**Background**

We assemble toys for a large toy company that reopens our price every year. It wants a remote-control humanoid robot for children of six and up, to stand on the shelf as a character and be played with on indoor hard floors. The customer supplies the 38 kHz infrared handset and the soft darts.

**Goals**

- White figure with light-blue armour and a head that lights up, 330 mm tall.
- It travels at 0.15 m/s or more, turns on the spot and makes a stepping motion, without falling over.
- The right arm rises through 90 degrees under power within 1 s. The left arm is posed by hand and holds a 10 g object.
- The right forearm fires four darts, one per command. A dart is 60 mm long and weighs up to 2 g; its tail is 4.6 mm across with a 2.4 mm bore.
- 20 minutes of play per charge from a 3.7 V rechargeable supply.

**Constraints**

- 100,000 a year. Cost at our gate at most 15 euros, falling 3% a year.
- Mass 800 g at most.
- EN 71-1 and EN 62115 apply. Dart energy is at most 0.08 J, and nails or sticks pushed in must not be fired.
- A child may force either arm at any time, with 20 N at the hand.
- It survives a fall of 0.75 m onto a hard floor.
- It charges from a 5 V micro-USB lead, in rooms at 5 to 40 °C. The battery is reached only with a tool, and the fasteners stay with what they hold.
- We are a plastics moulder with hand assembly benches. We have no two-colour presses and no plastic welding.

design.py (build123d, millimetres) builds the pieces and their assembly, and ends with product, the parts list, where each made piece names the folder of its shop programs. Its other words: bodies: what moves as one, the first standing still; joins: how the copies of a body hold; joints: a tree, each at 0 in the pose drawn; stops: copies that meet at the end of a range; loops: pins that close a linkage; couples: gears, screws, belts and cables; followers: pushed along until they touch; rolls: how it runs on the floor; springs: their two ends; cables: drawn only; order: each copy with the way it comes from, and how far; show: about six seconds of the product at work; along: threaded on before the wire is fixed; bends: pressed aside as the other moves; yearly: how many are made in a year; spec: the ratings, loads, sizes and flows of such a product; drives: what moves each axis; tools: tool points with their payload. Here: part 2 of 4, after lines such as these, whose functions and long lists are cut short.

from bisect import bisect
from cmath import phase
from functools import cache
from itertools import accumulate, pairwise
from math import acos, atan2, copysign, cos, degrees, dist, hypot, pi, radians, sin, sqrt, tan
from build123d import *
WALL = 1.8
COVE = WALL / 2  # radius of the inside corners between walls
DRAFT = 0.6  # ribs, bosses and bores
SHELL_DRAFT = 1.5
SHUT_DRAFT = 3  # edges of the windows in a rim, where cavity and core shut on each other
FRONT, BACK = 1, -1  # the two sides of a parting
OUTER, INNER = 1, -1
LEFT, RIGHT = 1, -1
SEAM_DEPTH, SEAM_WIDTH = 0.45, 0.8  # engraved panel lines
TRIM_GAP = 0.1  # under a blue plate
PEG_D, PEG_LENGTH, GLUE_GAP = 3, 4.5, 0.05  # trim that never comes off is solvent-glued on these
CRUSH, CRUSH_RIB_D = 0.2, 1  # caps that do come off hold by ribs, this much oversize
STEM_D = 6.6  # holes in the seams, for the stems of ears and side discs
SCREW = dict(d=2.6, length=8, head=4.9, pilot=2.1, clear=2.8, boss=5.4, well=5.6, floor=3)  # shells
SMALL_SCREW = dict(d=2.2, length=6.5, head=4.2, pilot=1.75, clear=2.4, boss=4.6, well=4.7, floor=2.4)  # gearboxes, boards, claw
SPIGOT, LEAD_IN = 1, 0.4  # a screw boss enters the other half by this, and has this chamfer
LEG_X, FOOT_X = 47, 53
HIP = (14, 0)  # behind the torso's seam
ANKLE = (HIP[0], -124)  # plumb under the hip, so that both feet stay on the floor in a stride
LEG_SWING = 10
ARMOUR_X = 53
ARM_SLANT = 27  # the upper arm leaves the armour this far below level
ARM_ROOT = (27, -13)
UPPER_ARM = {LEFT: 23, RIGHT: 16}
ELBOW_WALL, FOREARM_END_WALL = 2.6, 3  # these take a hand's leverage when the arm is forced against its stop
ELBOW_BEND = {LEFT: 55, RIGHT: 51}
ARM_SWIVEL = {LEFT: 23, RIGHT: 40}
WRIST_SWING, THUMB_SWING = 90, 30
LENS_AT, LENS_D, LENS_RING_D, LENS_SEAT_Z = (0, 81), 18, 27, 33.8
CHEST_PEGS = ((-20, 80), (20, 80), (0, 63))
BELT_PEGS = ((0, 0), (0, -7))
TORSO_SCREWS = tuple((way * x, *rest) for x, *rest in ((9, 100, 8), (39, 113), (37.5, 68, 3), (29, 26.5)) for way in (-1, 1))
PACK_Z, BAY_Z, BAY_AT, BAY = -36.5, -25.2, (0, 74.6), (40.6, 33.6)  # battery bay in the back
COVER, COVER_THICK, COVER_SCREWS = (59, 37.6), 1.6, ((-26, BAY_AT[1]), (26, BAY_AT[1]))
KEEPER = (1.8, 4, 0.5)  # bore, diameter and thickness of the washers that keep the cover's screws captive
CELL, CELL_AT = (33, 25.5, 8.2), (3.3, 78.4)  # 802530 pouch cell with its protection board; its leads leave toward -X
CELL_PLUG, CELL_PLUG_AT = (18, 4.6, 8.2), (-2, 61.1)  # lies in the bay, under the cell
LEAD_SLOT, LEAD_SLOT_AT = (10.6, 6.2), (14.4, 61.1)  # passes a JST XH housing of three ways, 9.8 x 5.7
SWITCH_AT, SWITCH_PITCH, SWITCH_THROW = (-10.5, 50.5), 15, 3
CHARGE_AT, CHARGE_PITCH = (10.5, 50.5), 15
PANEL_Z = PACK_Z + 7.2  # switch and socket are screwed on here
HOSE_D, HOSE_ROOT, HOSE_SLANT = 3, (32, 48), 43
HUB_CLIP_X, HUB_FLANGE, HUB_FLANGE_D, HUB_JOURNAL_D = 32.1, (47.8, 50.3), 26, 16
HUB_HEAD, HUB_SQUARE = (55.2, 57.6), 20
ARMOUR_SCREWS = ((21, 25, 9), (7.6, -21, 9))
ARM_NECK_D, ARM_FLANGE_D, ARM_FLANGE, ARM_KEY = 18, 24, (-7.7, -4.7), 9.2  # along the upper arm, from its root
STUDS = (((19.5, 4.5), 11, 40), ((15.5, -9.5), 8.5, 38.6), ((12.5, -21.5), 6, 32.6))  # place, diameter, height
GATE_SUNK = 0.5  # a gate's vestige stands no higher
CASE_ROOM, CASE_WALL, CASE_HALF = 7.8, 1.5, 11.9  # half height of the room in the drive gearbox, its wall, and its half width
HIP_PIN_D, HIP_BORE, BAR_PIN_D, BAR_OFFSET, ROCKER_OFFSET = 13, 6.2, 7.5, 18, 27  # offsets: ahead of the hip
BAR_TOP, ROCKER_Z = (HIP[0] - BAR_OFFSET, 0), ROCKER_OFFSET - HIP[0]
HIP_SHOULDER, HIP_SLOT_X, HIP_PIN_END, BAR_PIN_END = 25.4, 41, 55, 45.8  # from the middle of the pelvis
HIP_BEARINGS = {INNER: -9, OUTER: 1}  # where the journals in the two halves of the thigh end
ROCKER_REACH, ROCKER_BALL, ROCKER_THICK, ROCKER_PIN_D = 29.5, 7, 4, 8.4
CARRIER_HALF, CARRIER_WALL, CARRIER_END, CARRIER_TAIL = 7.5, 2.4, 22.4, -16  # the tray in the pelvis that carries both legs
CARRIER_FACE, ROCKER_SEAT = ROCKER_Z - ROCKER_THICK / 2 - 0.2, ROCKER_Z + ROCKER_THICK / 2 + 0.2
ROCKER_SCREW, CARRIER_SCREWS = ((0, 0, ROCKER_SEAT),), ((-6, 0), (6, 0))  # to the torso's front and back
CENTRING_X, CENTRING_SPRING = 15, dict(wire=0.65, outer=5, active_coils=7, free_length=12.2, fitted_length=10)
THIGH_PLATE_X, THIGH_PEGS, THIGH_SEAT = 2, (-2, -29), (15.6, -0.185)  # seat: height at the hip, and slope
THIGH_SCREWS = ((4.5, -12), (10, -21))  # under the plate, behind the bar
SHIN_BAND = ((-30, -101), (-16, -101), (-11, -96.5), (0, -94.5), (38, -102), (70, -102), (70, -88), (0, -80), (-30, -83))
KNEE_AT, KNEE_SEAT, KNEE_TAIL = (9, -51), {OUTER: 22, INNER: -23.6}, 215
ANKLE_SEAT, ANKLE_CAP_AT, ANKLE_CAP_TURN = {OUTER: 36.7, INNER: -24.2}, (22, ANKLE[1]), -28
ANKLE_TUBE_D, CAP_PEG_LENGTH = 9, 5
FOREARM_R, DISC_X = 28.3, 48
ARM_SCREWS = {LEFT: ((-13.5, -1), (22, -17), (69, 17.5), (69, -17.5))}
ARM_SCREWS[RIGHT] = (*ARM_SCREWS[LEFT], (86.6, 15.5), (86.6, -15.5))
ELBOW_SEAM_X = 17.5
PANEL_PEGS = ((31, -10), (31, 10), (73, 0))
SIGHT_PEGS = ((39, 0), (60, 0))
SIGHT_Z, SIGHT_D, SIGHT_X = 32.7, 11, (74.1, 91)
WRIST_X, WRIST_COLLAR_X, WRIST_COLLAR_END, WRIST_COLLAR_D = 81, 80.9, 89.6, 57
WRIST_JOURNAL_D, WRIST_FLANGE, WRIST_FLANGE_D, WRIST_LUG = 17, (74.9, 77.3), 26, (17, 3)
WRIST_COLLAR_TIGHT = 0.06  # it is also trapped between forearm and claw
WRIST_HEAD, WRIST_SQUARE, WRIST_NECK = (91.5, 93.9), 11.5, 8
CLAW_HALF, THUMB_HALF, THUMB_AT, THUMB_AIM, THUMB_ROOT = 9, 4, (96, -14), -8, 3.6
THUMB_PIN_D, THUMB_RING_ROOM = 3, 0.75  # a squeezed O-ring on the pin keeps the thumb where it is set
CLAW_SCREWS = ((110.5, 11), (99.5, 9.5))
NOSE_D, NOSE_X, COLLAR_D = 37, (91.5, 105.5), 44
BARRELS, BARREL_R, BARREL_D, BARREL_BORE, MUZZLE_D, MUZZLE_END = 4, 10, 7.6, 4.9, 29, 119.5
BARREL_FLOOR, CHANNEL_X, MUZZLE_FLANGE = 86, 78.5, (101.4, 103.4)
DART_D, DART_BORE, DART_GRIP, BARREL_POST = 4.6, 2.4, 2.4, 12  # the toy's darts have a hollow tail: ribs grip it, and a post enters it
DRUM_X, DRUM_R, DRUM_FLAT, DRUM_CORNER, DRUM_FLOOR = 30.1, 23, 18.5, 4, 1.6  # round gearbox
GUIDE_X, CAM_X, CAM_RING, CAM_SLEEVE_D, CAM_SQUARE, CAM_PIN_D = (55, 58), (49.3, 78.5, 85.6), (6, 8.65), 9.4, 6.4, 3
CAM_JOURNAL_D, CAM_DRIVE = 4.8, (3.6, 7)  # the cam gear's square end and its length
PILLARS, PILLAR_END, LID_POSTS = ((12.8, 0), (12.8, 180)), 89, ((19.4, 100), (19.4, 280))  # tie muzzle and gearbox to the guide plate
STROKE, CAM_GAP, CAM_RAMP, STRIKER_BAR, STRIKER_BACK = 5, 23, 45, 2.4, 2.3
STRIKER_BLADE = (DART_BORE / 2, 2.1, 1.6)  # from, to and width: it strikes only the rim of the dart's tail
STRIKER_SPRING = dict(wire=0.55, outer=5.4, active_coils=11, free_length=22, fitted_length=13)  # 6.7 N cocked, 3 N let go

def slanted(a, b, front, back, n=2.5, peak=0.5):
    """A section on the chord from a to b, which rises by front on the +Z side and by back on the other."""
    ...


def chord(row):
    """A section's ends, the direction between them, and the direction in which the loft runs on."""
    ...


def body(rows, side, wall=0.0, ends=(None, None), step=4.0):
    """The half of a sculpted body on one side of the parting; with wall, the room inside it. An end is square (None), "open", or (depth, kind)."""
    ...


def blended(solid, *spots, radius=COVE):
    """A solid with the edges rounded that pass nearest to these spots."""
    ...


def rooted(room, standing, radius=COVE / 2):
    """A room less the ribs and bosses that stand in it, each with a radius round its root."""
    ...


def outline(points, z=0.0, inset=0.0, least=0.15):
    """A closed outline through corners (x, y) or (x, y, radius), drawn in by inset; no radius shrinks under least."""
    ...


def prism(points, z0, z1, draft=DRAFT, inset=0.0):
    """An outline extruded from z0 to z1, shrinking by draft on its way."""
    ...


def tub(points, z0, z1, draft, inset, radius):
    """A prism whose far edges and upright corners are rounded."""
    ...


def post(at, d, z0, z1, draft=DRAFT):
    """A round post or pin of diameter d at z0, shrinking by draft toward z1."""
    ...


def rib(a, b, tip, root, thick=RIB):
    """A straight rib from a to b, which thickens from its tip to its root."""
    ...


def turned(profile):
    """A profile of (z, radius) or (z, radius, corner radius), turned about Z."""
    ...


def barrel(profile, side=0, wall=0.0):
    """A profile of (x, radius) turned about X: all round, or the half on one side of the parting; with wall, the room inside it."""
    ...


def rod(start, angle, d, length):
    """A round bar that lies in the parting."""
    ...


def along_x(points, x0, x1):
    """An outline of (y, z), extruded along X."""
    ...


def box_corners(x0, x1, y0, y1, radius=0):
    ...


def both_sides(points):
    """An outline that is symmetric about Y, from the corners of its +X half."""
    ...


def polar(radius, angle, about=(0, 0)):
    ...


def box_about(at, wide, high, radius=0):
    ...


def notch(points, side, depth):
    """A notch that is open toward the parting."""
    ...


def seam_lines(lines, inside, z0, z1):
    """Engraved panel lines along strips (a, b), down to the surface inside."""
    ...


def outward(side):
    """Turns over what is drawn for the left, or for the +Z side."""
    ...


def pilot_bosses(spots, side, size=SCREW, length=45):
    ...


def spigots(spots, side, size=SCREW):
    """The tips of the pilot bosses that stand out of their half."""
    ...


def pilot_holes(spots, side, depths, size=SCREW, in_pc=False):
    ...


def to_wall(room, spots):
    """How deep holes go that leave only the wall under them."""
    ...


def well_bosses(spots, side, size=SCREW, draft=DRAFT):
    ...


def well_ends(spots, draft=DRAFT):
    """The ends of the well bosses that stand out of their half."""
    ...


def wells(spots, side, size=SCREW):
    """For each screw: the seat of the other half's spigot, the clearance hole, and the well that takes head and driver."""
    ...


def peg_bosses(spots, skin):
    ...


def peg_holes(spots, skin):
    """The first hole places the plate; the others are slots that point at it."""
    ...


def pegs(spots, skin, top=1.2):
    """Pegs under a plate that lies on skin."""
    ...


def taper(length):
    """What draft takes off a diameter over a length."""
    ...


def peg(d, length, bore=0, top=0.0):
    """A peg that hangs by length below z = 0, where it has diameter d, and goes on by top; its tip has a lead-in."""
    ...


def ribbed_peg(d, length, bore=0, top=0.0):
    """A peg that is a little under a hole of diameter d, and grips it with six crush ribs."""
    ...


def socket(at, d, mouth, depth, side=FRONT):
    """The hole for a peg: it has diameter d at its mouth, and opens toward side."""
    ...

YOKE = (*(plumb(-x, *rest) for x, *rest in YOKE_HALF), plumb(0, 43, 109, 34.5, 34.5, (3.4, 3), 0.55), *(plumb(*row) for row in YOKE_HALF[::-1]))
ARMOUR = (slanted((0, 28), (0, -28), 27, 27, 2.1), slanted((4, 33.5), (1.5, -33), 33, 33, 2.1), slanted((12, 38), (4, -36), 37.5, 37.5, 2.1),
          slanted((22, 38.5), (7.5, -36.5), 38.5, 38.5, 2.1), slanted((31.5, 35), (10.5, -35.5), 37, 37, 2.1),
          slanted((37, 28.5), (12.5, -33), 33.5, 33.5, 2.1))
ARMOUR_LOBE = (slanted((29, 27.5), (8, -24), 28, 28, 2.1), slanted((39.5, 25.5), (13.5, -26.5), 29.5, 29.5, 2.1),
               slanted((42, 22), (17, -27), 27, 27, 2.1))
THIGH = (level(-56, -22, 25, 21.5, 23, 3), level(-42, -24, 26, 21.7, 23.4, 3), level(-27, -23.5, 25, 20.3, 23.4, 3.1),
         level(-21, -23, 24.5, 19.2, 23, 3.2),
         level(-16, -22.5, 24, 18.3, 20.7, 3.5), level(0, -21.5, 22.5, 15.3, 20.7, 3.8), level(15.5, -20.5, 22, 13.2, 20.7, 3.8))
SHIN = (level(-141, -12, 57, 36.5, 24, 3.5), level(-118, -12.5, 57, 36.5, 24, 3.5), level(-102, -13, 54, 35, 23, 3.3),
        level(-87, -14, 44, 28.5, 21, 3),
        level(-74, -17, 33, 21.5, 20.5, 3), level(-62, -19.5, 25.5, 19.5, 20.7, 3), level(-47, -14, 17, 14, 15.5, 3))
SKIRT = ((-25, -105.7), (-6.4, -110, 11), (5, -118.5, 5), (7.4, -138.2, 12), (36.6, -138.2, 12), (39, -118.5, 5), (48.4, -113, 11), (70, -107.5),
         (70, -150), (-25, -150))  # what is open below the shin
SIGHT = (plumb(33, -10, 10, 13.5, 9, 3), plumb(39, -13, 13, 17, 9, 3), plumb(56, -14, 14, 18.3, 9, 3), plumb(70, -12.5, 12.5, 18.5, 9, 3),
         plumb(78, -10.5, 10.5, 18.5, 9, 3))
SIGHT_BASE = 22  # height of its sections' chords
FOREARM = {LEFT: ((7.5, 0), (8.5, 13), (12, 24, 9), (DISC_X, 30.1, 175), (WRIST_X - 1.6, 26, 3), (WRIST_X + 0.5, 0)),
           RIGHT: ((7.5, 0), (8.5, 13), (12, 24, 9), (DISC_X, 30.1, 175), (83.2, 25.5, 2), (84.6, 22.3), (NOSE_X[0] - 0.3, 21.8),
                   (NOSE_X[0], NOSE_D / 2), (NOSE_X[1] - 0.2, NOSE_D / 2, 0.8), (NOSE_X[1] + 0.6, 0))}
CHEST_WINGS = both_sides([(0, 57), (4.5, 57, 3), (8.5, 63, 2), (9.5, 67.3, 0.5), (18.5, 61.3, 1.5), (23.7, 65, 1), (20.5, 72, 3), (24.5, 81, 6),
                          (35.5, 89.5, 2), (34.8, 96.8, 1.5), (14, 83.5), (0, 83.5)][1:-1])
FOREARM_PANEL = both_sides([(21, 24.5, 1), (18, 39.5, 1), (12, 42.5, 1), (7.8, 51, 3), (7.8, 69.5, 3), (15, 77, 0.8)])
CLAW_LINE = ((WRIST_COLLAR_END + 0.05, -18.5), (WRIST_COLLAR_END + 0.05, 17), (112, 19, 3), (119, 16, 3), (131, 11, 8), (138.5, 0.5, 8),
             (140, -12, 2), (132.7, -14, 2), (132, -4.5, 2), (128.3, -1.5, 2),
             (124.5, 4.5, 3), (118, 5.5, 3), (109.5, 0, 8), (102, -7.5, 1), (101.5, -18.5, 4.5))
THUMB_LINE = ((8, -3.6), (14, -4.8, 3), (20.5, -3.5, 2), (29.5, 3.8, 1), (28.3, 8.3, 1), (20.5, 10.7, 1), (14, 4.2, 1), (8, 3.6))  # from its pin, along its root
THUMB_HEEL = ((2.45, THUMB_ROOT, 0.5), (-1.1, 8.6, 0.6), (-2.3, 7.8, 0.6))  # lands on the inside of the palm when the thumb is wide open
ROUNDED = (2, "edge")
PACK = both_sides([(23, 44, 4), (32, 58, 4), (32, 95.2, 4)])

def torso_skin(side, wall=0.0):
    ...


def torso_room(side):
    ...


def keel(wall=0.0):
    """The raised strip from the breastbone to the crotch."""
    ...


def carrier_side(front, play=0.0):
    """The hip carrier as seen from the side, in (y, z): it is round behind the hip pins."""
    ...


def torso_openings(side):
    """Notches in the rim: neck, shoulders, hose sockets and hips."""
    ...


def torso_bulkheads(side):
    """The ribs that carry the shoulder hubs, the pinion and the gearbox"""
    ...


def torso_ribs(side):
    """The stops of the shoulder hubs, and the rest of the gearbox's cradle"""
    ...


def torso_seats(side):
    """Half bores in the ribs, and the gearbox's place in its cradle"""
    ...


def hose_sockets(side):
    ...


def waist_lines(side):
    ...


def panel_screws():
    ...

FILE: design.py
def make_torso_back():
    ledge, shelf, stop = PACK_Z + COVER_THICK, CELL_AT[1] - CELL[1] / 2 - 0.8, CELL_AT[0] - CELL[0] / 2 - 0.9
    hollow = rooted(torso_room(BACK), [*torso_bulkheads(BACK), *well_bosses(CARRIER_SCREWS, BACK)])
    hollow = hollow.fuse(tub(PACK, -9, PACK_Z + WALL, SHELL_DRAFT, WALL, COVE)).cut(prism(box_about(BAY_AT, COVER[0] + 10, COVER[1] + 3), ledge + 1.6, -40, -1))
    hollow = rooted(hollow, [prism(box_about(BAY_AT, BAY[0] + 3.2, BAY[1] + 3.2, 2.6), BAY_Z + 1.6, -40, -1), *well_bosses(TORSO_SCREWS[:4], BACK)], COVE)
    with BuildPart() as room:
        add(rooted(hollow, [post(at, SMALL_SCREW["boss"], ledge + 7.2, -40, -DRAFT) for at in COVER_SCREWS]))
        add([*torso_ribs(BACK), *well_bosses(TORSO_SCREWS[4:], BACK),
             *(post(at, SMALL_SCREW["boss"], PANEL_Z, -40, -DRAFT) for at in panel_screws()),
             *(rib((x, 21), (x, y), 0.5, -40, 5) for x, y, *_ in TORSO_SCREWS if y < 30)], mode=Mode.SUBTRACT)
    with BuildPart() as back:
        add(blended(torso_skin(BACK).fuse(prism(PACK, -8, PACK_Z, SHELL_DRAFT)), (0, 95, -32), (0, 44, -26), (0, 21, -24),
                    *((way * x, y, z) for x, y, z in ((41, 66, -13), (30, 112, -5)) for way in (-1, 1))))
        add(waist_lines(BACK), mode=Mode.SUBTRACT)
        add(hose_sockets(BACK))
        add(room.part, mode=Mode.SUBTRACT)
        add(well_ends(TORSO_SCREWS))
        add([*torso_openings(BACK), *torso_seats(BACK)], mode=Mode.SUBTRACT)
        add([*wells(TORSO_SCREWS + CARRIER_SCREWS, BACK), blended(prism(box_about(BAY_AT, *BAY, 1), BAY_Z, -40, -1), (0, BAY_AT[1] + BAY[1] / 2, BAY_Z), radius=0.7),
             prism(box_about(BAY_AT, COVER[0] + 0.3, COVER[1] + 0.3, 3), ledge, -40, -1),
             *(post(at, SMALL_SCREW["pilot"], ledge, ledge + 6, 0) for at in COVER_SCREWS),
             *(post(at, KEEPER[1] + 0.3, ledge, ledge + KEEPER[2] + 0.2, 0) for at in COVER_SCREWS),
             *(post(at, SMALL_SCREW["pilot"], PANEL_Z, PACK_Z + 1, 0) for at in panel_screws())], mode=Mode.SUBTRACT)
        add([rib((CELL_PLUG_AT[0] - CELL_PLUG[0] / 2 - 2, shelf), (BAY[0] / 2 + 0.5, shelf), BAY_Z - 5.2, BAY_Z + 0.5),
             rib((stop, CELL_AT[1]), (stop, BAY_AT[1] + BAY[1] / 2 + 0.5), BAY_Z - 5.2, BAY_Z + 0.5)])  # keep the cell off its plug and its leads
        add([rib((x, BAY_AT[1] - BAY[1] / 2 - 0.5), (x, shelf), BAY_Z - 1.5, BAY_Z + 0.5)
             for x in (CELL_PLUG_AT[0] + way * (CELL_PLUG[0] / 2 + 0.8) for way in (-1, 1))])  # the plug lies between these
        add([prism(box_about(LEAD_SLOT_AT, *LEAD_SLOT, 0.4), BAY_Z - 1, BAY_Z + 1.6, 0),
             prism(box_about(SWITCH_AT, 3.6 + SWITCH_THROW, 3.6, 0.3), PACK_Z, PACK_Z + WALL, 0),
             prism(box_about(CHARGE_AT, 8.4, 3.4, 1), PACK_Z, PACK_Z + WALL, 0)], mode=Mode.SUBTRACT)
    return back.part


def make_battery_cover():
    with BuildPart() as cover:
        with BuildSketch():
            RectangleRounded(*COVER, 3)
        extrude(amount=COVER_THICK, taper=1)
        with Locations(*((x - BAY_AT[0], 0, COVER_THICK) for x, _ in COVER_SCREWS)):
            Hole(SMALL_SCREW["clear"] / 2)
        with BuildSketch(Plane.XY.offset(COVER_THICK)):  # finger grip
            with GridLocations(0, 4, 1, 4):
                SlotOverall(22, 1.6)
        extrude(amount=-0.4, mode=Mode.SUBTRACT)
    return cover.part


def make_chest_trim():
    ends, seat = (ROUNDED, ROUNDED), LENS_SEAT_Z
    with BuildPart() as trim:
        add(prism(CHEST_WINGS, 24, 40))
        add(body(YOKE, FRONT, -2.2, ends), mode=Mode.INTERSECT)
        add(Pos(*LENS_AT) * turned([(29, 0), (29, LENS_RING_D / 2 + 0.2), (38.6, LENS_RING_D / 2 - 0.2, 1.4), (38.6, LENS_D / 2 + 2),
                                    (37.2, LENS_D / 2 + 0.1), (37.2, 0)]))
        add(body(YOKE, FRONT, -TRIM_GAP, ends), mode=Mode.SUBTRACT)
        add([post(LENS_AT, LENS_D + 4.4, 28, seat + 1.5), post(LENS_AT, LENS_D + 0.2, 28, 40, 0)], mode=Mode.SUBTRACT)
        add(pegs(CHEST_PEGS, body(YOKE, FRONT, 0, ends)))
    return trim.part


def make_chest_lens():
    radius = LENS_D / 2
    with BuildPart() as lens:
        with BuildSketch(Plane.XZ):
            with BuildLine():
                Polyline((0, 5.2), (0, 6.8))
                TangentArc((0, 6.8), (radius - 0.05, 3.8), tangent=(1, 0))
                Polyline((radius - 0.05, 3.8), (radius, 1.4), (radius + 1.6, 1.4), (radius + 1.65, 0), (radius - 1.5, 0), (radius - 1.6, 2.9))
                TangentArc((0, 5.2), (radius - 1.6, 2.9), tangent=(1, 0))
            make_face()
        revolve(axis=Axis.Z)
        add(prism(box_about((radius + 1.65, 0), 2 * GATE_SUNK, 10), 0, 1.4, -2), mode=Mode.SUBTRACT)  # a flat on the flange sinks the gate
    return lens.part


BELT_PLATE = both_sides([(6.2, -11.8, 2), (8, -4, 4), (8.3, 6, 1.5)])


def make_belt_plate():
    with BuildPart() as plate:
        add(prism(BELT_PLATE, 20, 35))
        add(keel(-1.9), mode=Mode.INTERSECT)
        add(keel(-TRIM_GAP), mode=Mode.SUBTRACT)
        add(pegs(BELT_PEGS, keel()))
    return plate.part


# ---------------------------------------------------------------- Shoulder armour (drawn for the left; X runs outward from the torso)
ARM_SOCKET = Pos(*ARM_ROOT) * Rot(0, 0, -ARM_SLANT)


def along_arm(along, across):
    """A place in the armour, measured along and across the upper arm."""
    return polar(across, 90 - ARM_SLANT, polar(along, -ARM_SLANT, ARM_ROOT))


def armour_openings():
    return [rod((-2, 0), 0, HUB_JOURNAL_D + 0.1, 4.1), ARM_SOCKET * rod((ARM_FLANGE[1] - 0.3, 0), 0, ARM_NECK_D + 0.2, 6)]


@cache
def armour_half(side):
    rim, root, square = -0.5 * side, 42 * side, HUB_SQUARE / 2 + 0.05
    head_end, behind = HUB_HEAD[1] - ARMOUR_X, ARM_FLANGE[0] - 1.05
    ribs = [rib((head_end + 1, -square - 1.6), (head_end + 1, square + 1.6), rim, root),
            *(rib((0.5, y), (head_end + 1, y), rim, root) for y in (-square - 0.65, square + 0.65)),
            *(rib((0.5, y), (head_end + 1, y), square * side, root) for y in (-5, 5)), rib(along_arm(behind, -7), along_arm(behind, 13), rim, root)]
    ribs += [rib(along_arm(behind, y), along_arm(-3.5, y), (ARM_KEY + 0.05) * side, root, 2.2) for y in (-6.4, 6.4)]  # bear on a flat of the arm's flange
    x, y, lift = ARMOUR_SCREWS[1]
    tip = lift + 1.5 if side == FRONT else -1.5
    ribs += [rib((0.5, y), (x, y), tip, root, 1.6),
             rib((head_end + 1.1, -square - 1), (x, y), tip, root, 1.1)]  # tie the lower screw to the hub's wall and pocket
    a, _, _, on = chord(ARMOUR[-1])
    end = Plane((a.real, a.imag, 0), z_dir=(on.real, on.imag, side * tan(radians(1)))).offset(-WALL - 0.2)
    start = Plane((0, 0, 0), z_dir=(-1, 0, side * tan(radians(DRAFT)))).offset(-WALL)
    hollow = body(ARMOUR, side, WALL, ("open", "open"), 2).split(start, Keep.BOTTOM).split(end, Keep.BOTTOM)
    hollow = hollow.fuse(body(ARMOUR_LOBE, side, WALL, ("open", None), 2))
    with BuildPart() as room:
        add(hollow)
        add([*ribs, *(pilot_bosses(ARMOUR_SCREWS, side) if side == FRONT else well_bosses(ARMOUR_SCREWS, side, draft=1))], mode=Mode.SUBTRACT)
    with BuildPart() as half:
        add([body(ARMOUR, side, step=2), body(ARMOUR_LOBE, side, step=2)])
        if side == FRONT:
            add(seam_lines(pairwise(at for at, _, _ in STUDS), body(ARMOUR, side, SEAM_DEPTH, ("open", "open"), 2), 20, 42), mode=Mode.SUBTRACT)
            add([Pos(*at) * turned([(top - 12, 0), (top - 12, d / 2 + 0.3), (top, d / 2, 1), (top, 0)]) for at, d, top in STUDS])
        add(room.part, mode=Mode.SUBTRACT)
        add([*armour_openings(), rod((head_end, 0), 0, 11, 2.5), ARM_SOCKET * rod((behind - 1.5, 0), 0, 12, 3),
             notch(box_corners(HUB_HEAD[0] - ARMOUR_X + 0.1, head_end, -square - 0.11, square + 0.11), side, square)], mode=Mode.SUBTRACT)
        if side == FRONT:
            add(pilot_holes(ARMOUR_SCREWS, side, to_wall(hollow, ARMOUR_SCREWS)), mode=Mode.SUBTRACT)
        else:
            add(well_ends(ARMOUR_SCREWS, 1))
            add(wells(ARMOUR_SCREWS, side), mode=Mode.SUBTRACT)
    return half.part


def make_left_armour_front():
    return armour_half(FRONT)


def make_left_armour_back():
    return armour_half(BACK)


def make_right_armour_front():
    return mirror(armour_half(FRONT), Plane.YZ)


def make_right_armour_back():
    return mirror(armour_half(BACK), Plane.YZ)


# ---------------------------------------------------------------- Arms (drawn with the body toward -Y, as on the left)


def root_place(hand):
    """The root of the upper arm; X runs along it to the elbow."""
    return Rot(0, 0, ELBOW_BEND[hand]) * Pos(-UPPER_ARM[hand], 0)


def upper_arm_rows(hand):
    bend, root = ELBOW_BEND[hand], polar(UPPER_ARM[hand] + 2.3, ELBOW_BEND[hand] + 180)
    outer, inner = polar(20, bend + 90, root), polar(15.5, bend - 90, root)
    return (slanted(outer, inner, 17, 17, 2.1),
            slanted(((outer[0] - 10) / 2 - 1.2, (outer[1] + 11) / 2 + 1.2), ((inner[0] - 0.5) / 2, (inner[1] - 15.5) / 2), 16, 16, 2.1),
            slanted((-10, 11), (-0.5, -15.5), 14.7, 14.7, 2.1), slanted((2, 14.3), (3.5, -13), 13.7, 13.7, 2.1),
            slanted((14, 13.5), (14, -12.7), 13.3, 13.3, 2.1))


def arm_openings(hand):
    end = rod((WRIST_X - 3, 0), 0, WRIST_JOURNAL_D + 0.3, 6) if hand == LEFT else rod((NOSE_X[1] - 3, 0), 0, MUZZLE_D + 0.3, 6)
    return [root_place(hand) * rod((-9, 0), 0, ARM_NECK_D - 2 * ELBOW_WALL, 10.5), end, *(rod((DISC_X, way * 22), way * 90, STEM_D, 9) for way in (-1, 1))]


def drum_line(grow=0.0):
    """The outline of the launcher's gearbox and guide plate: round, with a flat that keys it."""
    with BuildSketch() as sketch:
        Circle(DRUM_R + grow)
        split(bisect_by=Plane.YZ.offset(-DRUM_FLAT - grow))
        fillet(sketch.vertices().group_by(Axis.X)[0], DRUM_CORNER + grow)
    return sketch.face()


LAUNCHER = Rot(0, 90, 0)  # Z runs along the forearm
DRUM_HIGH = 2 * DRUM_FLOOR + 2 * CASE_ROOM


def arm_ribs(hand, side):
    rim, root = -0.5 * side, 32 * side
    ribs = [rib((DISC_X - 5, way * 25.7), (DISC_X + 5, way * 25.7), rim, root, 2.6) for way in (-1, 1)]
    if hand == RIGHT:
        ribs += [rib((DRUM_X - 3, way * y), (GUIDE_X[1] + 3, way * y), tip * side, root) for way in (-1, 1) for y, tip in ((11, 14.5), (19, 9))]
    elif side == BACK:  # the wrist's stops
        ribs += [rib((WRIST_FLANGE[0] - 0.5, way * 15.6), (WRIST_X - 1, way * 15.6), -WRIST_LUG[1] - 0.02, root, 2) for way in (-1, 1)]
    return ribs


def launcher_seat(side):
    """The launcher's place in the ribs, from its gearbox to its guide plate; the ends are drafted as a lead-in"""
    ends = prism(box_corners(DRUM_X - 1.2, GUIDE_X[1] + 1.2, -30, 30), -side, DRUM_R * side, 3)
    lands = prism(box_corners(0, 2 * GUIDE_X[1], -20.5, 20.5), 0, 13 * side)  # the outer ribs end blunt
    return ends & (LAUNCHER * Solid.extrude(drum_line(0.1), (0, 0, 2 * GUIDE_X[1]))).fuse(lands)


def arm_half(hand, side):
    rows, skin, spots, fixings = upper_arm_rows(hand), barrel(FOREARM[hand], side), PANEL_PEGS if hand == LEFT else SIGHT_PEGS, ARM_SCREWS[hand]
    bore = [(x + (FOREARM_END_WALL - WALL) * (x < DRUM_X), *rest) for x, *rest in FOREARM[hand]]
    hollow = barrel(bore, side, WALL).fuse(body(rows, side, ELBOW_WALL, (None, "open")))
    inside = [*arm_ribs(hand, side), *((*pilot_bosses(fixings, side), *peg_bosses(spots, skin)) if side == FRONT else well_bosses(fixings, side))]
    if hand == RIGHT:
        inside = [solid for tool in inside for solid in tool.cut(launcher_seat(side)).solids()]
    seams = [((ELBOW_SEAM_X, -30), (ELBOW_SEAM_X, 30))] + [((ELBOW_SEAM_X, 0), (PANEL_PEGS[0][0] - 5, 0))] * (hand == LEFT and side == FRONT)
    with BuildPart() as room:
        add(hollow)
        add(inside, mode=Mode.SUBTRACT)
    with BuildPart() as half:
        add(skin)
        add(seam_lines(seams, barrel(FOREARM[hand], side, SEAM_DEPTH), -0.5 * side, 32 * side), mode=Mode.SUBTRACT)
        add(body(rows, side))
        add(root_place(hand) * barrel([(ARM_FLANGE[0] - 0.1, 0), (ARM_FLANGE[0] + 0.2, ARM_FLANGE_D / 2), (ARM_FLANGE[1] - 0.2, ARM_FLANGE_D / 2),
                                       (ARM_FLANGE[1], ARM_NECK_D / 2),
                                       (-1.2, ARM_NECK_D / 2), (-1.2, 0)], side))
        add(room.part, mode=Mode.SUBTRACT)
        flat = root_place(hand) * Rot(ARM_SWIVEL[hand] + 90 - 90 * side, 0, 0) * Solid.make_box(4, 20, 4, Plane((ARM_FLANGE[1] - 3.9, -10, ARM_KEY)))
        add([*arm_openings(hand), flat], mode=Mode.SUBTRACT)
        if side == FRONT:
            add(spigots(fixings, side))
            add([*pilot_holes(fixings, side, to_wall(hollow, fixings)), *peg_holes(spots, skin)], mode=Mode.SUBTRACT)
        else:
            add(wells(fixings, side), mode=Mode.SUBTRACT)
    return half.part


def make_left_arm_front():
    return arm_half(LEFT, FRONT)


def make_left_arm_back():
    return arm_half(LEFT, BACK)


def make_right_arm_front():
    return mirror(arm_half(RIGHT, FRONT), Plane.XZ)


def make_right_arm_back():
    return mirror(arm_half(RIGHT, BACK), Plane.XZ)


def swapped(points):
    """An outline that is symmetric about Y, turned to lie along X."""
    return [(p[1], p[0], *p[2:]) for p in points]


def forearm_skin(proud):
    return barrel(FOREARM[LEFT], FRONT, -proud)


def make_forearm_panel():
    with BuildPart() as panel:
        add(prism(swapped(FOREARM_PANEL), 12, 34))
        add(forearm_skin(1.7), mode=Mode.INTERSECT)
        add(forearm_skin(TRIM_GAP), mode=Mode.SUBTRACT)
        add(pegs(PANEL_PEGS, forearm_skin(0), 0.9))
    return panel.part


DISC_TAILS = swapped(both_sides([(8.5, DISC_X - 23.5, 1.5), (6.5, DISC_X - 13), (5.8, DISC_X + 24.5, 1.5)]))
DISC_TOP = FOREARM_R + 7


def side_disc(hose):
    with BuildPart() as disc:
        add([prism(DISC_TAILS, 20, 36), post((DISC_X, 0), 28, 20, 36)])
        add(forearm_skin(2), mode=Mode.INTERSECT)
        add(prism(box_corners(DISC_X, DISC_X + 22, -3, 3, 1), 27, FOREARM_R + 3.2, 10))
        add(Pos(DISC_X, 0) * turned([(24, 0), (24, 11.4), (DISC_TOP, 10.4, 2), (DISC_TOP, 5.6), (DISC_TOP - 1.2, 5.2), (DISC_TOP - 1.2, 3.4),
                                     (DISC_TOP - 0.6, 3.2), (DISC_TOP - 0.6, 0)]))
        add([forearm_skin(TRIM_GAP), post((DISC_X, 0), 18.4, 22, DISC_TOP - 2.8, 2)], mode=Mode.SUBTRACT)
        add(Pos(DISC_X, 0, FOREARM_R) * ribbed_peg(STEM_D, 3.9, top=DISC_TOP - FOREARM_R - 2.5))
        add(post((DISC_X, 0), HOSE_D, 24, *((DISC_TOP + 1, -DRAFT) if hose else (DISC_TOP - 2.6, DRAFT))), mode=Mode.SUBTRACT)
    return disc.part


def make_side_disc():
    return side_disc(False)


def make_hose_disc():
    return side_disc(True)


def sight_opening():
    """The slot in which the sight barrel lies."""
    half = SIGHT_D / 2 + 0.1
    return Solid.extrude(Face(Plane.YZ.offset(SIGHT_X[0] + 0.6) * outline(both_sides([(half + 0.2, 20), (half, SIGHT_Z + half, half - 0.2)]))),
                         (8, 0, 0))


def make_sight_housing():
    up, skin, ends = Pos(0, 0, SIGHT_BASE), barrel(FOREARM[RIGHT], FRONT), (ROUNDED, (0.8, "edge"))
    tabs = [prism(box_corners(23.5, 35, -9, 9, 2), 22, 32, 3), *(prism(box_corners(48, 62, way * 12, way * 16, 1.5), 20, 28.5, 3) for way in (-1, 1)),
            *(prism(box_corners(72, 83, way * 6.1, way * 10.5, 2), 22, 32.5, 3) for way in (-1, 1))]
    with BuildPart() as room:
        add(up * body(SIGHT, FRONT, WALL, ends))
        add([*(post(at, 4.6, 20, 45, -DRAFT) for at in SIGHT_PEGS), rib((SIGHT_X[0] - 0.9, -14), (SIGHT_X[0] - 0.9, 14), 20, 45)], mode=Mode.SUBTRACT)
    with BuildPart() as housing:
        add([up * body(SIGHT, FRONT, 0, ends), *tabs])
        add([room.part, sight_opening(), prism(box_corners(25.3, 31.5, -7.2, 7.2, 1), 20, 30.2, 3)], mode=Mode.SUBTRACT)
        add(barrel(FOREARM[RIGHT], FRONT, -TRIM_GAP), mode=Mode.SUBTRACT)
        add(pegs(SIGHT_PEGS, skin))
    return housing.part


def make_sight_barrel():
    length, radius = SIGHT_X[1] - SIGHT_X[0], SIGHT_D / 2
    with BuildPart() as sight:
        add(turned([(0, 0), (0, radius), (length - 3.5, radius - 0.2), (length - 0.6, 2.2, 1), (length, 0)]))
        with BuildSketch():  # ears that the housing traps
            RectangleRounded(SIGHT_D + 3.4, 5, 1)
        extrude(amount=1.8)
        add(turned([(0, 0), (0, radius - 1.6), (length - 4.4, radius - 1.85), (length - 2.2, 1), (length - 2.2, 0)]), mode=Mode.SUBTRACT)
    return sight.part


def make_muzzle_collar():
    length, bore = NOSE_X[1] - NOSE_X[0] - 2.2, (NOSE_D + GLUE_GAP) / 2
    with BuildPart() as collar:
        add(turned([(0, bore + taper(length) / 2), (0, COLLAR_D / 2), (length, COLLAR_D / 2 - 0.9, 1.4), (length, bore)]))
        with Locations((0, 0, length)), PolarLocations((NOSE_D - CRUSH + CRUSH_RIB_D) / 2, 12, 15):  # crush ribs
            add(peg(CRUSH_RIB_D, length / 2))
    return collar.part


# ---------------------------------------------------------------- Wrist and claw


def wrist_journal(x):
    return WRIST_JOURNAL_D - taper(x - WRIST_FLANGE[1])


def make_wrist_collar():
    length, radius = WRIST_COLLAR_END - WRIST_COLLAR_X, WRIST_COLLAR_D / 2
    bore, grip = ((wrist_journal(x) - WRIST_COLLAR_TIGHT) / 2 for x in (WRIST_COLLAR_END, WRIST_COLLAR_END - 4))
    face = length - GATE_SUNK  # only its hub meets the claw, which leaves room for the claw's gates
    with BuildPart() as collar:
        add(turned([(0, radius - 1.9), (0, radius - 0.4), (3.2, radius + 0.1, 6), (face, radius - 0.6, 3.5), (face, bore + 2.6), (length, bore + 1.4),
                    (length, bore), (length - 4, grip), (0, bore + 0.3), (0, bore + 1.7),
                    (face - WALL, bore + 1.9, WALL / 2), (face - WALL, radius - 2.3, 2)]))
    return collar.part


def make_wrist_hub():
    with BuildPart() as hub:
        add(turned([(WRIST_FLANGE[0], 0), (WRIST_FLANGE[0], WRIST_FLANGE_D / 2), (WRIST_FLANGE[1], WRIST_FLANGE_D / 2),
                    (WRIST_FLANGE[1], WRIST_JOURNAL_D / 2),
                    (WRIST_COLLAR_END - 0.5, wrist_journal(WRIST_COLLAR_END - 0.5) / 2), (WRIST_COLLAR_END, WRIST_JOURNAL_D / 2 - 0.5),
                    (WRIST_COLLAR_END, 0)]))
        with BuildSketch(Plane.XY.offset(WRIST_FLANGE[0])):  # stop lug
            Rectangle(WRIST_LUG[0], 2 * WRIST_LUG[1], align=(Align.MAX, Align.CENTER))
        extrude(amount=WRIST_FLANGE[1] - WRIST_FLANGE[0])
        with BuildSketch(Plane.XY.offset(WRIST_COLLAR_END)):
            Circle(WRIST_NECK / 2)
        extrude(amount=WRIST_HEAD[0] - WRIST_COLLAR_END)
        with BuildSketch(Plane.XY.offset(WRIST_HEAD[0])):
            RectangleRounded(WRIST_SQUARE, WRIST_SQUARE, 1)
        extrude(amount=WRIST_HEAD[1] - WRIST_HEAD[0])
        add([post((0, 0), WRIST_JOURNAL_D - 4, WRIST_FLANGE[0], WRIST_COLLAR_END - 2, 1),
             post((0, 0), 4, WRIST_COLLAR_END - 2, WRIST_HEAD[1] - 1.8, 1)], mode=Mode.SUBTRACT)
    return hub.part


def claw_openings(side):
    """The wrist's neck, and the mouth in which the thumb swings: the thumb shuts against its end at the palm."""
    shut, wide, clear = THUMB_AIM, THUMB_AIM - THUMB_SWING, THUMB_ROOT + 0.02
    mouth = [polar(clear, shut + 90, THUMB_AT), polar(14, shut, polar(clear, shut + 90, THUMB_AT)),
             polar(14, wide, polar(clear, wide - 90, THUMB_AT)), polar(clear, wide - 90, THUMB_AT)]
    return [rod((WRIST_COLLAR_END - 1, 0), 0, WRIST_NECK + 0.1, 3.2), prism(mouth, -0.5 * side, (THUMB_HALF + 0.15) * side, SHUT_DRAFT, -0.06)]


def claw_half(side):
    top, square = CLAW_HALF * side, WRIST_SQUARE / 2 + 0.05
    screws = (pilot_bosses if side == FRONT else well_bosses)(CLAW_SCREWS, side, SMALL_SCREW)
    with BuildPart() as room:
        add(tub(CLAW_LINE, 0, top - 1.6 * side, 2, 1.6, 0.8))
        add([*screws, post(THUMB_AT, 7.8, (THUMB_HALF + 0.15) * side, top, -DRAFT),
             *(rib((WRIST_HEAD[0] - 1, y), (WRIST_HEAD[1], y), -0.5 * side, top) for y in (-square - 0.65, square + 0.65)),
             *(rib((WRIST_HEAD[0] - 1, y), (WRIST_HEAD[1], y), square * side, top) for y in (-3, 3))], mode=Mode.SUBTRACT)
    knuckles = ((CLAW_SCREWS[0], 11), ((124.5, 9), 7.5), ((134.3, -0.5), 6), (THUMB_AT, 8.4))
    with BuildPart() as half:
        add(prism(CLAW_LINE, 0, top, 2))
        add([post(at, d, top - side, top + 0.9 * side, 10) for at, d in knuckles])
        add(room.part, mode=Mode.SUBTRACT)
        add([post(at, d - 2.4, top + 0.4 * side, top + 2 * side, -10) - post(at, d - 4.2, top, top + 2 * side, 10)
             for at, d in knuckles if side == FRONT or at not in CLAW_SCREWS], mode=Mode.SUBTRACT)
        lines = (((91.5, 1), (102, 4.5)), ((102, 4.5), (107, 5)), ((115.5, 8), (117, 16)), ((136, -4.5), (136.4, -13.5)),
                 ((127.5, 1.5), (131.5, 7.5)))
        add([rib(a, b, top - SEAM_DEPTH * side, top + 0.1 * side, 0.7) for a, b in lines], mode=Mode.SUBTRACT)
        add([*claw_openings(side), post(THUMB_AT, THUMB_ROOT * 2 + 0.4, 0, (THUMB_HALF + 0.15) * side),
             post(THUMB_AT, THUMB_PIN_D + 0.05, 0, 7.1 * side, 0)], mode=Mode.SUBTRACT)
        if side == FRONT:
            add(spigots(CLAW_SCREWS, side, SMALL_SCREW))
            add(pilot_holes(CLAW_SCREWS, side, (7, 7), SMALL_SCREW, in_pc=True), mode=Mode.SUBTRACT)
        else:
            add([*wells(CLAW_SCREWS, side, SMALL_SCREW), post(THUMB_AT, THUMB_PIN_D + 2.5, 0, -THUMB_HALF - THUMB_RING_ROOM, 0)], mode=Mode.SUBTRACT)
    return half.part


def make_claw_front():
    return claw_half(FRONT)


def make_claw_back():
    return claw_half(BACK)


def make_thumb():
    line = [(-THUMB_ROOT, -THUMB_ROOT, THUMB_ROOT - 0.1), *THUMB_LINE, *THUMB_HEEL, (-THUMB_ROOT, 0.3, THUMB_ROOT - 0.1)]
    with BuildPart() as thumb:
        add([prism(line, 0, side * THUMB_HALF, SHUT_DRAFT) for side in (FRONT, BACK)])  # its flanks lean as its stops do
        add(prism([(5, -3.6), *THUMB_LINE[1:-1], (5, 3.6)], -THUMB_HALF, THUMB_HALF - 1.8, 1, 1.7), mode=Mode.SUBTRACT)  # cored from behind
        add([rib(a, b, THUMB_HALF - SEAM_DEPTH, THUMB_HALF + 1, 0.7) for a, b in (((14, 3.2), (17, -3.4)), ((7.5, -2.8), (7.5, 2.8)))],
            mode=Mode.SUBTRACT)
        add(post((0, 0), 6, THUMB_HALF, THUMB_HALF + 0.13, 0))  # thrust face
        Hole(THUMB_PIN_D / 2 + 0.05)
    return thumb.part


# ---------------------------------------------------------------- Launcher (Z along the forearm, measured from the elbow)
BARREL_ANGLES = [45 + 360 * k / BARRELS for k in range(BARRELS)]
PILLAR_SCREWS = [(*polar(*at), PILLAR_END) for at in PILLARS]
PLATE_SCREWS = [(*polar(*at), GUIDE_X[0]) for at in LID_POSTS]

def dart_barrel(face):
    """One barrel, with X outward from the muzzle's axis. Its post keeps all but a hollow tail off the striker."""
    floor, bar, (inner, outer, wide) = BARREL_FLOOR + 2, STRIKER_BAR / 2 + 0.1, STRIKER_BLADE
    with BuildPart() as tube:
        add(turned([(CHANNEL_X, 0), (CHANNEL_X, BARREL_D / 2 - 0.2), (face - 1, BARREL_D / 2 + 0.2), (face - 1, 4.4), (face + 6, 4.25),
                    (face + 6.6, BARREL_D / 2 + 0.1), (MUZZLE_END, BARREL_D / 2, 0.5), (MUZZLE_END, 0)]))
        add([post((-BARREL_R, 0), 2 * CAM_RING[1] + 0.6, BARREL_FLOOR, CHANNEL_X, -DRAFT),
             prism(box_corners(-5, STRIKER_BACK + 0.1, -bar, bar), BARREL_FLOOR, CHANNEL_X, -DRAFT)], mode=Mode.SUBTRACT)  # the striker's channel
        add([post((0, 0), BARREL_BORE, floor, MUZZLE_END, -0.5),
             prism(box_corners(inner - 0.1, outer + 0.15, -wide / 2 - 0.15, wide / 2 + 0.15), BARREL_FLOOR, floor, 0)], mode=Mode.SUBTRACT)
        add(Pos(0, 0, floor) * outward(BACK) * peg(DART_BORE - 0.3, BARREL_POST))
        with Locations((0, 0, floor)), PolarLocations((DART_D - CRUSH + CRUSH_RIB_D) / 2, 3, 60):  # hold the dart with about 1 N
            add(outward(BACK) * peg(CRUSH_RIB_D, DART_GRIP))
    return tube.part


def make_muzzle():
    face = NOSE_X[1] + 1.5
    tube, bosses = dart_barrel(face), lambda end: pilot_bosses(PILLAR_SCREWS, FRONT, SMALL_SCREW, end - PILLAR_END)
    with BuildPart() as muzzle:
        add(turned([(MUZZLE_FLANGE[0], 0), (MUZZLE_FLANGE[0], MUZZLE_D / 2 + 1.8), (MUZZLE_FLANGE[1], MUZZLE_D / 2 + 1.8),
                    (MUZZLE_FLANGE[1], MUZZLE_D / 2), (face, MUZZLE_D / 2 - 0.1, 0.6), (face, 0)]))
        add(post((0, 0), MUZZLE_D - 4, MUZZLE_FLANGE[0], face - 2, 2).cut(*bosses(face)), mode=Mode.SUBTRACT)
        add(bosses(MUZZLE_FLANGE[0]))
        with PolarLocations(BARREL_R, BARRELS, BARREL_ANGLES[0]):
            add(post((0, 0), BARREL_D - 1, BARREL_FLOOR, MUZZLE_END, 0), mode=Mode.SUBTRACT)
            add(tube)
        add(post((0, 0), 5.4, CAM_X[2] + 0.1, face - 1, -1))  # the cam's front bearing
        fillet(muzzle.edges().filter_by_position(Axis.Z, face - 2.01, face - 1.99).filter_by(Plane.XY), COVE)
        add(Pos(0, 0, CAM_X[2] + 0.1) * peg(CAM_PIN_D, 4))
        add([post((0, 0), 3.6, face, CAM_X[2] + 2, 1), *pilot_holes(PILLAR_SCREWS, FRONT, [face - 2.5] * len(PILLARS), SMALL_SCREW, in_pc=True)],
            mode=Mode.SUBTRACT)
    return muzzle.part


def make_striker():
    """Drawn cocked: X runs along the forearm and Y outward from its own barrel's axis."""
    bar, seat, lug = STRIKER_BAR / 2, GUIDE_X[1] + STRIKER_SPRING["fitted_length"], CAM_RING[0] + 0.4 - BARREL_R
    tail, stop, nose, (inner, outer, wide) = GUIDE_X[0] - STROKE - 0.4, BARREL_FLOOR - STROKE, BARREL_FLOOR + 2, STRIKER_BLADE
    with BuildPart() as striker:
        with BuildSketch():
            Polygon((tail, -bar), (seat, -bar), (seat, lug), (CAM_X[1], lug), (CAM_X[1], -bar), (stop, -bar), (stop, STRIKER_BACK), (seat + 2, STRIKER_BACK),
                    (seat + 2, 2.9), (seat, 2.9), (seat, bar), (tail, bar), align=None)
        extrude(amount=bar, both=True)
        chamfer([e for e in striker.edges().filter_by(Axis.Y) if abs(e.center().X - CAM_X[1]) < 0.01], LEAD_IN)
        with BuildSketch():
            Polygon(*box_corners(stop, nose, inner, outer), align=None)
        extrude(amount=wide / 2, both=True)
    return striker.part


def make_cam():
    """A ring holds all four strikers cocked, with 11 degrees to spare each way; its one notch lets each fly in turn, and its ramp cocks it again."""
    start, top, floor, (drive, deep) = -(CAM_GAP + CAM_RAMP) / 2, CAM_X[1], CAM_X[1] + STROKE + 0.1, CAM_DRIVE
    blade = lambda angle, end: Wire.make_polygon([(*polar(r, angle), z) for r, z in box_corners(CAM_RING[0] - 0.8, CAM_RING[1] + 1, top - 1, end)])
    with BuildPart() as cam:
        add(turned([(top, CAM_RING[0]), (top, CAM_RING[1] - 0.07), (CAM_X[2], CAM_RING[1]), (CAM_X[2], 0), (floor, 0), (floor, CAM_RING[0] - 0.07)]))
        add(Solid.revolve(Face(blade(start, floor)), CAM_GAP, Axis.Z), mode=Mode.SUBTRACT)
        add(Solid.make_loft([blade(start + CAM_GAP + CAM_RAMP * k / 8, floor + (top - floor) * k / 8) for k in range(10)]), mode=Mode.SUBTRACT)
        add(post((0, 0), CAM_SLEEVE_D - 0.3, CAM_X[0], floor, -DRAFT))
        with BuildSketch(Plane.XY.offset(CAM_X[0])):  # four corners lift the leaf switch by 1.3, once a shot
            Circle(CAM_SLEEVE_D)
            Rectangle(CAM_SQUARE, CAM_SQUARE, mode=Mode.SUBTRACT)
        extrude(amount=5.2, taper=-1, mode=Mode.SUBTRACT)
        add([prism(box_about((0, 0), drive + 0.1, drive + 0.1, 0.3), CAM_X[0], CAM_X[0] + deep + 1),
             post((0, 0), 3, CAM_X[0] + deep + 1, CAM_X[0] + 19, 0.8), post((0, 0), CAM_PIN_D + 0.2, CAM_X[2], CAM_X[0] + 21, 0.8)], mode=Mode.SUBTRACT)
    return cam.part


LEAF_BLOCK, LEAF_PEG = (0, 8, 14, 20), (5, 17)


def make_guide_plate():
    """It seats the four springs, and its pillars take their 27 N back from the muzzle."""
    guide = box_about((0, 0), STRIKER_BAR + 0.3, STRIKER_BAR + 0.3)
    with BuildPart() as plate:
        extrude(Pos(0, 0, GUIDE_X[0]) * drum_line(), amount=GUIDE_X[1] - GUIDE_X[0], dir=(0, 0, 1))
        add([post(at[:2], SMALL_SCREW["well"] + 2.6, PILLAR_END, GUIDE_X[1], -DRAFT) for at in PILLAR_SCREWS])
        add([post((0, 0), CAM_SLEEVE_D + 0.1, *GUIDE_X, 0), *wells(PILLAR_SCREWS, BACK, SMALL_SCREW), *wells(PLATE_SCREWS, FRONT, SMALL_SCREW)],
            mode=Mode.SUBTRACT)
        with PolarLocations(BARREL_R, BARRELS, BARREL_ANGLES[0]):
            add([prism(guide, *GUIDE_X, 0), prism(guide, GUIDE_X[1] - 2 * LEAD_IN, GUIDE_X[1], -25)], mode=Mode.SUBTRACT)
        add(Pos(*LEAF_PEG, GUIDE_X[0]) * peg(2.09, 4.5))
        add(rib((LEAF_BLOCK[0] + 1, LEAF_BLOCK[3] + 0.65), (LEAF_BLOCK[1], LEAF_BLOCK[3] + 0.65), GUIDE_X[0] - 2.5, GUIDE_X[0]))
    return plate.part


# ---------------------------------------------------------------- Legs (drawn for the left: X runs backward, Y up, Z outward)
HIP_MOUTH = HIP_SHOULDER + 0.2 - LEG_X
THIGH_ENDS = ((4, "edge"), (8, "edge"))
THIGH_SPOTS = tuple((THIGH_PLATE_X, y) for y in THIGH_PEGS)
LEG_SCREWS = (*THIGH_SCREWS, KNEE_AT, ANKLE)
THIGH_PLATE = both_sides([(6, -37, 3), (14.5, -25, 5), (13.5, 6, 4), (9, 9.5, 3)])
ANKLE_CAP = both_sides([(5, -21, 3), (16, -9, 8), (16.5, 5, 8), (7, 19, 4)])
KNEE_CAP = both_sides([(4.5, -16, 1.5), (4.8, -9.5), (11, -5, 7), (10.5, 6, 7), (4, 11.5, 5)])
CAP_PEG_D = SCREW["well"] + 0.8
ANKLE_PEG_R = ANKLE_CAP_AT[0] - ANKLE[0]  # one of the ankle cap's two pegs plugs the ankle's screw well


def thigh_seat(proud=0.0):
    """The slanted plane on which the thigh plate lies."""
    return Plane((0, 0, THIGH_SEAT[0] + proud), x_dir=(1, 0, 0), z_dir=(0, -THIGH_SEAT[1], 1))


def leg_opening(side):
    return prism(SKIRT, -0.5 * side, 45 * side, -SHUT_DRAFT)


def cap_seats(side):
    """Where the blue caps are pressed in: place and height."""
    return [*(((x, y), THIGH_SEAT[0] + THIGH_SEAT[1] * y) for x, y in THIGH_SPOTS if side == OUTER), (KNEE_AT, KNEE_SEAT[side]),
            (ANKLE, ANKLE_SEAT[side])]


def leg_skin(side):
    band = prism(SHIN_BAND, 0, 45 * side) & body(SHIN, side, -0.9, ("open", None))
    with BuildPart() as shin:
        add(body(SHIN, side, 0, ("open", None)))
        add(seam_lines([((-30, -70), (50, -70))], body(SHIN, side, SEAM_DEPTH, ("open", None)), -0.5 * side, 40 * side), mode=Mode.SUBTRACT)
        add(band)
        add(prism(box_corners(-15, -11.5, -108.3, -102, 1), 0, 16 if side == OUTER else -4.5, 2))  # tongue over the instep
    with BuildPart() as skin:
        add(body(THIGH, side, 0, THIGH_ENDS, 3))
        add(seam_lines([((-30, y), (-19, y)) for y in (-25, -38)], body(THIGH, side, SEAM_DEPTH, THIGH_ENDS, 3), -0.5 * side, 30 * side),
            mode=Mode.SUBTRACT)
        add(shin.part)
        add([post(KNEE_AT, 13, 16 * side, KNEE_SEAT[side], 3), post(ANKLE_CAP_AT, 25, ANKLE_SEAT[side] - 2 * side, ANKLE_SEAT[side], 3)])
        if side == OUTER:
            add((Pos(THIGH_PLATE_X, 0) * prism(THIGH_PLATE, 8, 30, 1, 0.3)).split(thigh_seat(), Keep.BOTTOM))
        else:
            add(post(HIP, HIP_PIN_D + 3.5, -3, HIP_MOUTH, 0.5))  # hip journal
    return skin.part


def pin_bore(d, z):
    """The running bore for one of the hip's pins, at a height in the leg."""
    return d + 0.2 - taper(LEG_X + z - HIP_SHOULDER)


def bar_slot(wide):
    """The arc in which the bar's pin runs: its ends stop the leg's swing."""
    swing = LEG_SWING - degrees(0.09 / BAR_OFFSET)  # the pin's play makes up the rest
    with BuildSketch() as slot:
        SlotArc(Edge.make_three_point_arc(*(polar(BAR_OFFSET, 180 + a, HIP) for a in (-swing, 0, swing))), wide)
    return slot.face()


def rocker_slot():
    return prism(box_about((-ROCKER_Z, 0), ROCKER_THICK + 2.2, ROCKER_BALL + 0.15, 0.5), -14.5, -30, -DRAFT)


def hip_journal(side):
    """The bore in which a half of the thigh runs on the hip pin, and the chamfer at the mouth that the pin enters"""
    mouth, end = (HIP_BEARINGS[OUTER], HIP_PIN_END + 0.5 - LEG_X) if side == OUTER else (HIP_MOUTH, HIP_BEARINGS[INNER] + 1)
    radius = lambda z: pin_bore(HIP_PIN_D, z) / 2
    return Pos(*HIP) * turned([(mouth, 0), (mouth, radius(mouth) + LEAD_IN), (mouth + LEAD_IN, radius(mouth + LEAD_IN)), (end, radius(end)), (end, 0)])


@cache
def leg_half(side):
    hollow = body(THIGH, side, WALL, THIGH_ENDS, 3).fuse(body(SHIN, side, WALL, ("open", "open")))
    cups = [post(at, CAP_PEG_D + 2.6, seat - side * (CAP_PEG_LENGTH + 2), 45 * side, -DRAFT) for at, seat in cap_seats(side)[:-1]]
    second_peg = polar(ANKLE_PEG_R, 2 * ANKLE_CAP_TURN, ANKLE_CAP_AT), ANKLE_SEAT[side]
    if side == OUTER:
        journal = post(HIP, HIP_PIN_D + 3, HIP_BEARINGS[side], 20, -DRAFT) - post(HIP, HIP_PIN_D - 0.8, HIP_BEARINGS[side], 20)
        inside = [*well_bosses(LEG_SCREWS, side, draft=0.8), journal]  # the ankle's boss grows into its journal
    else:
        inside = [*pilot_bosses(LEG_SCREWS, side), post(ANKLE, ANKLE_TUBE_D, ANKLE_SEAT[side] + 9, -45, -DRAFT),
                  post(HIP, HIP_PIN_D + 3.8, HIP_BEARINGS[side], -30, -DRAFT), prism(box_about(BAR_TOP, 11.4, 17.6, 5), -15.4, -30, -DRAFT),
                  prism(box_about((-ROCKER_Z, 0), ROCKER_THICK + 6, ROCKER_BALL + 4, 2), -15.4, -30, -DRAFT)]
    with BuildPart() as room:
        add(hollow)
        add([*inside, *cups], mode=Mode.SUBTRACT)
    with BuildPart() as half:
        add(leg_skin(side))
        add(room.part, mode=Mode.SUBTRACT)
        add([leg_opening(side), hip_journal(side)], mode=Mode.SUBTRACT)
        if side == OUTER:
            add(wells(LEG_SCREWS, side), mode=Mode.SUBTRACT)
        else:
            add(spigots(LEG_SCREWS, side))
            add([*pilot_holes(LEG_SCREWS, side, (*to_wall(hollow, THIGH_SCREWS), 16.5, 17)), rocker_slot()], mode=Mode.SUBTRACT)
            extrude(Pos(0, 0, -14) * bar_slot(pin_bore(BAR_PIN_D, -14)), amount=16, dir=(0, 0, -1), taper=-DRAFT, mode=Mode.SUBTRACT)
        add([socket(at, CAP_PEG_D, seat, CAP_PEG_LENGTH + 0.4, side) for at, seat in (*cap_seats(side), second_peg)], mode=Mode.SUBTRACT)
    return half.part


def make_left_leg_outer():
    return leg_half(OUTER)


def make_left_leg_inner():
    return leg_half(INNER)


def make_right_leg_outer():
    return mirror(leg_half(OUTER), Plane.XY)


def make_right_leg_inner():
    return mirror(leg_half(INNER), Plane.XY)


def cap_peg(top, length=CAP_PEG_LENGTH):
    return ribbed_peg(CAP_PEG_D, length, 3.6, top)


def make_thigh_plate():
    lie = thigh_seat().location
    with BuildPart() as plate:
        add(lie * prism(THIGH_PLATE, 0, 5.5, 24))
        add(lie * tub(THIGH_PLATE, 0, 3.4, 24, 1.8, 1), mode=Mode.SUBTRACT)
        add(lie * prism(box_corners(-3, 3, -30, 4, 2.6), 4.7, 6, -20), mode=Mode.SUBTRACT)  # slot with a row of beads
        add([lie * post((0, y), 3.2, 4.6, 5.5, 20)
             for y in (0.5, -4, -8.5, -13, -17.5)] + [lie * prism(box_corners(-1.6, 1.6, -28, -21, 1.4), 4.6, 5.5, 20)])
        add([Pos(0, y, THIGH_SEAT[0] + THIGH_SEAT[1] * y) * cap_peg(4.1) for y in THIGH_PEGS])
    return plate.part


def make_knee_cap():
    with BuildPart() as cap:
        add(prism(KNEE_CAP, 0, 3.4, 14))
        add(turned([(3, 0), (3, 8.6), (6, 7.8, 1), (6, 5.2), (4.9, 4.8), (4.9, 0)]))
        add(post((0, 0), 13.4, 0, 3.3, 8), mode=Mode.SUBTRACT)
        add(cap_peg(3.4))
    return cap.part


def make_ankle_cap():
    with BuildPart() as cap:
        add([prism(ANKLE_CAP, 0, 1, 0), prism(ANKLE_CAP, 1, 6, 28)])
        add(turned([(5.8, 0), (5.8, 11.6), (8, 10.8, 1), (8, 8.6), (6.6, 8), (6.6, 0)]))
        add(prism(ANKLE_CAP, 0, 4.4, 24, 1.6), mode=Mode.SUBTRACT)
        add([Pos(*polar(ANKLE_PEG_R, angle)) * cap_peg(4.5, 3) for angle in (ANKLE_CAP_TURN, 180 - ANKLE_CAP_TURN)])
    return cap.part


def hip_pins():
    """What a slide forms on the carrier's left end: the hollow hip pin and the pin of the leg bar, and the cores in them; Z runs outward."""
    root, tip = HIP_PIN_D / 2, (HIP_PIN_D - taper(HIP_PIN_END - 0.5 - HIP_SHOULDER)) / 2
    pins = [Pos(*HIP) * turned([(HIP_SHOULDER - 1, 0), (HIP_SHOULDER - 1, root + 0.72), (HIP_SHOULDER, root + 0.72), (HIP_SHOULDER, root, 0.7),
                                (HIP_PIN_END - 0.5, tip), (HIP_PIN_END, tip - 0.5), (HIP_PIN_END, 0)]),
            Pos(*BAR_TOP, HIP_SHOULDER) * outward(BACK) * peg(BAR_PIN_D, BAR_PIN_END - HIP_SHOULDER, top=1)]
    cores = [post(HIP, HIP_BORE, CARRIER_END - 0.5, HIP_PIN_END, -DRAFT), post(BAR_TOP, SCREW["pilot"], BAR_PIN_END, HIP_SHOULDER - 1, 0.5),
             prism(box_corners(HIP[0] - 1.3, HIP[0] + 1.3, -HIP_PIN_D, 0), HIP_SLOT_X, HIP_PIN_END, -DRAFT)]  # the motor's lead leaves by this slot
    return pins, cores


def on_both_ends(solids):
    left = [Rot(0, 90, 0) * solid for solid in solids]
    return [*left, *(solid.mirror(Plane.YZ) for solid in left)]


def centring_window(z):
    """Half of it lies in the carrier and half in the rocker, so that a swing either way squeezes the spring."""
    length = CENTRING_SPRING["fitted_length"]
    return Pos(0, 0, z) * rod((CENTRING_X, -length / 2), 90, CENTRING_SPRING["outer"] + 0.3, length)


def make_hip_carrier():
    """A tray, open to the back, that is screwed to both halves of the torso. Drawn as it lies in the torso."""
    (pins, cores), inside, room = hip_pins(), CARRIER_END, CARRIER_HALF - CARRIER_WALL
    floor, back = CARRIER_FACE - CARRIER_WALL, -HIP[0] - CARRIER_HALF
    with BuildPart() as carrier:
        add(along_x(both_sides(carrier_side(CARRIER_FACE)), -HIP_SHOULDER, HIP_SHOULDER))
        add([prism(box_corners(-inside, inside, -room - 0.3, room + 0.3, 1), back, floor),
             prism(box_corners(-inside - 0.2, inside + 0.2, -HIP_PIN_D, HIP_PIN_D), back, CARRIER_TAIL)], mode=Mode.SUBTRACT)
        add([*on_both_ends(pins), *pilot_bosses(CARRIER_SCREWS, FRONT, length=floor), post((0, 0), ROCKER_PIN_D, CARRIER_FACE, ROCKER_SEAT),
             prism(box_corners(CENTRING_X - 3.5, inside + 1, -room - 1, room + 1), floor - 1.8, floor + 1, -DRAFT)])
        add([*on_both_ends(cores), *pilot_holes(CARRIER_SCREWS, FRONT, [floor] * 2), *wells(ROCKER_SCREW, BACK), centring_window(CARRIER_FACE + 0.1)],
            mode=Mode.SUBTRACT)
    return carrier.part
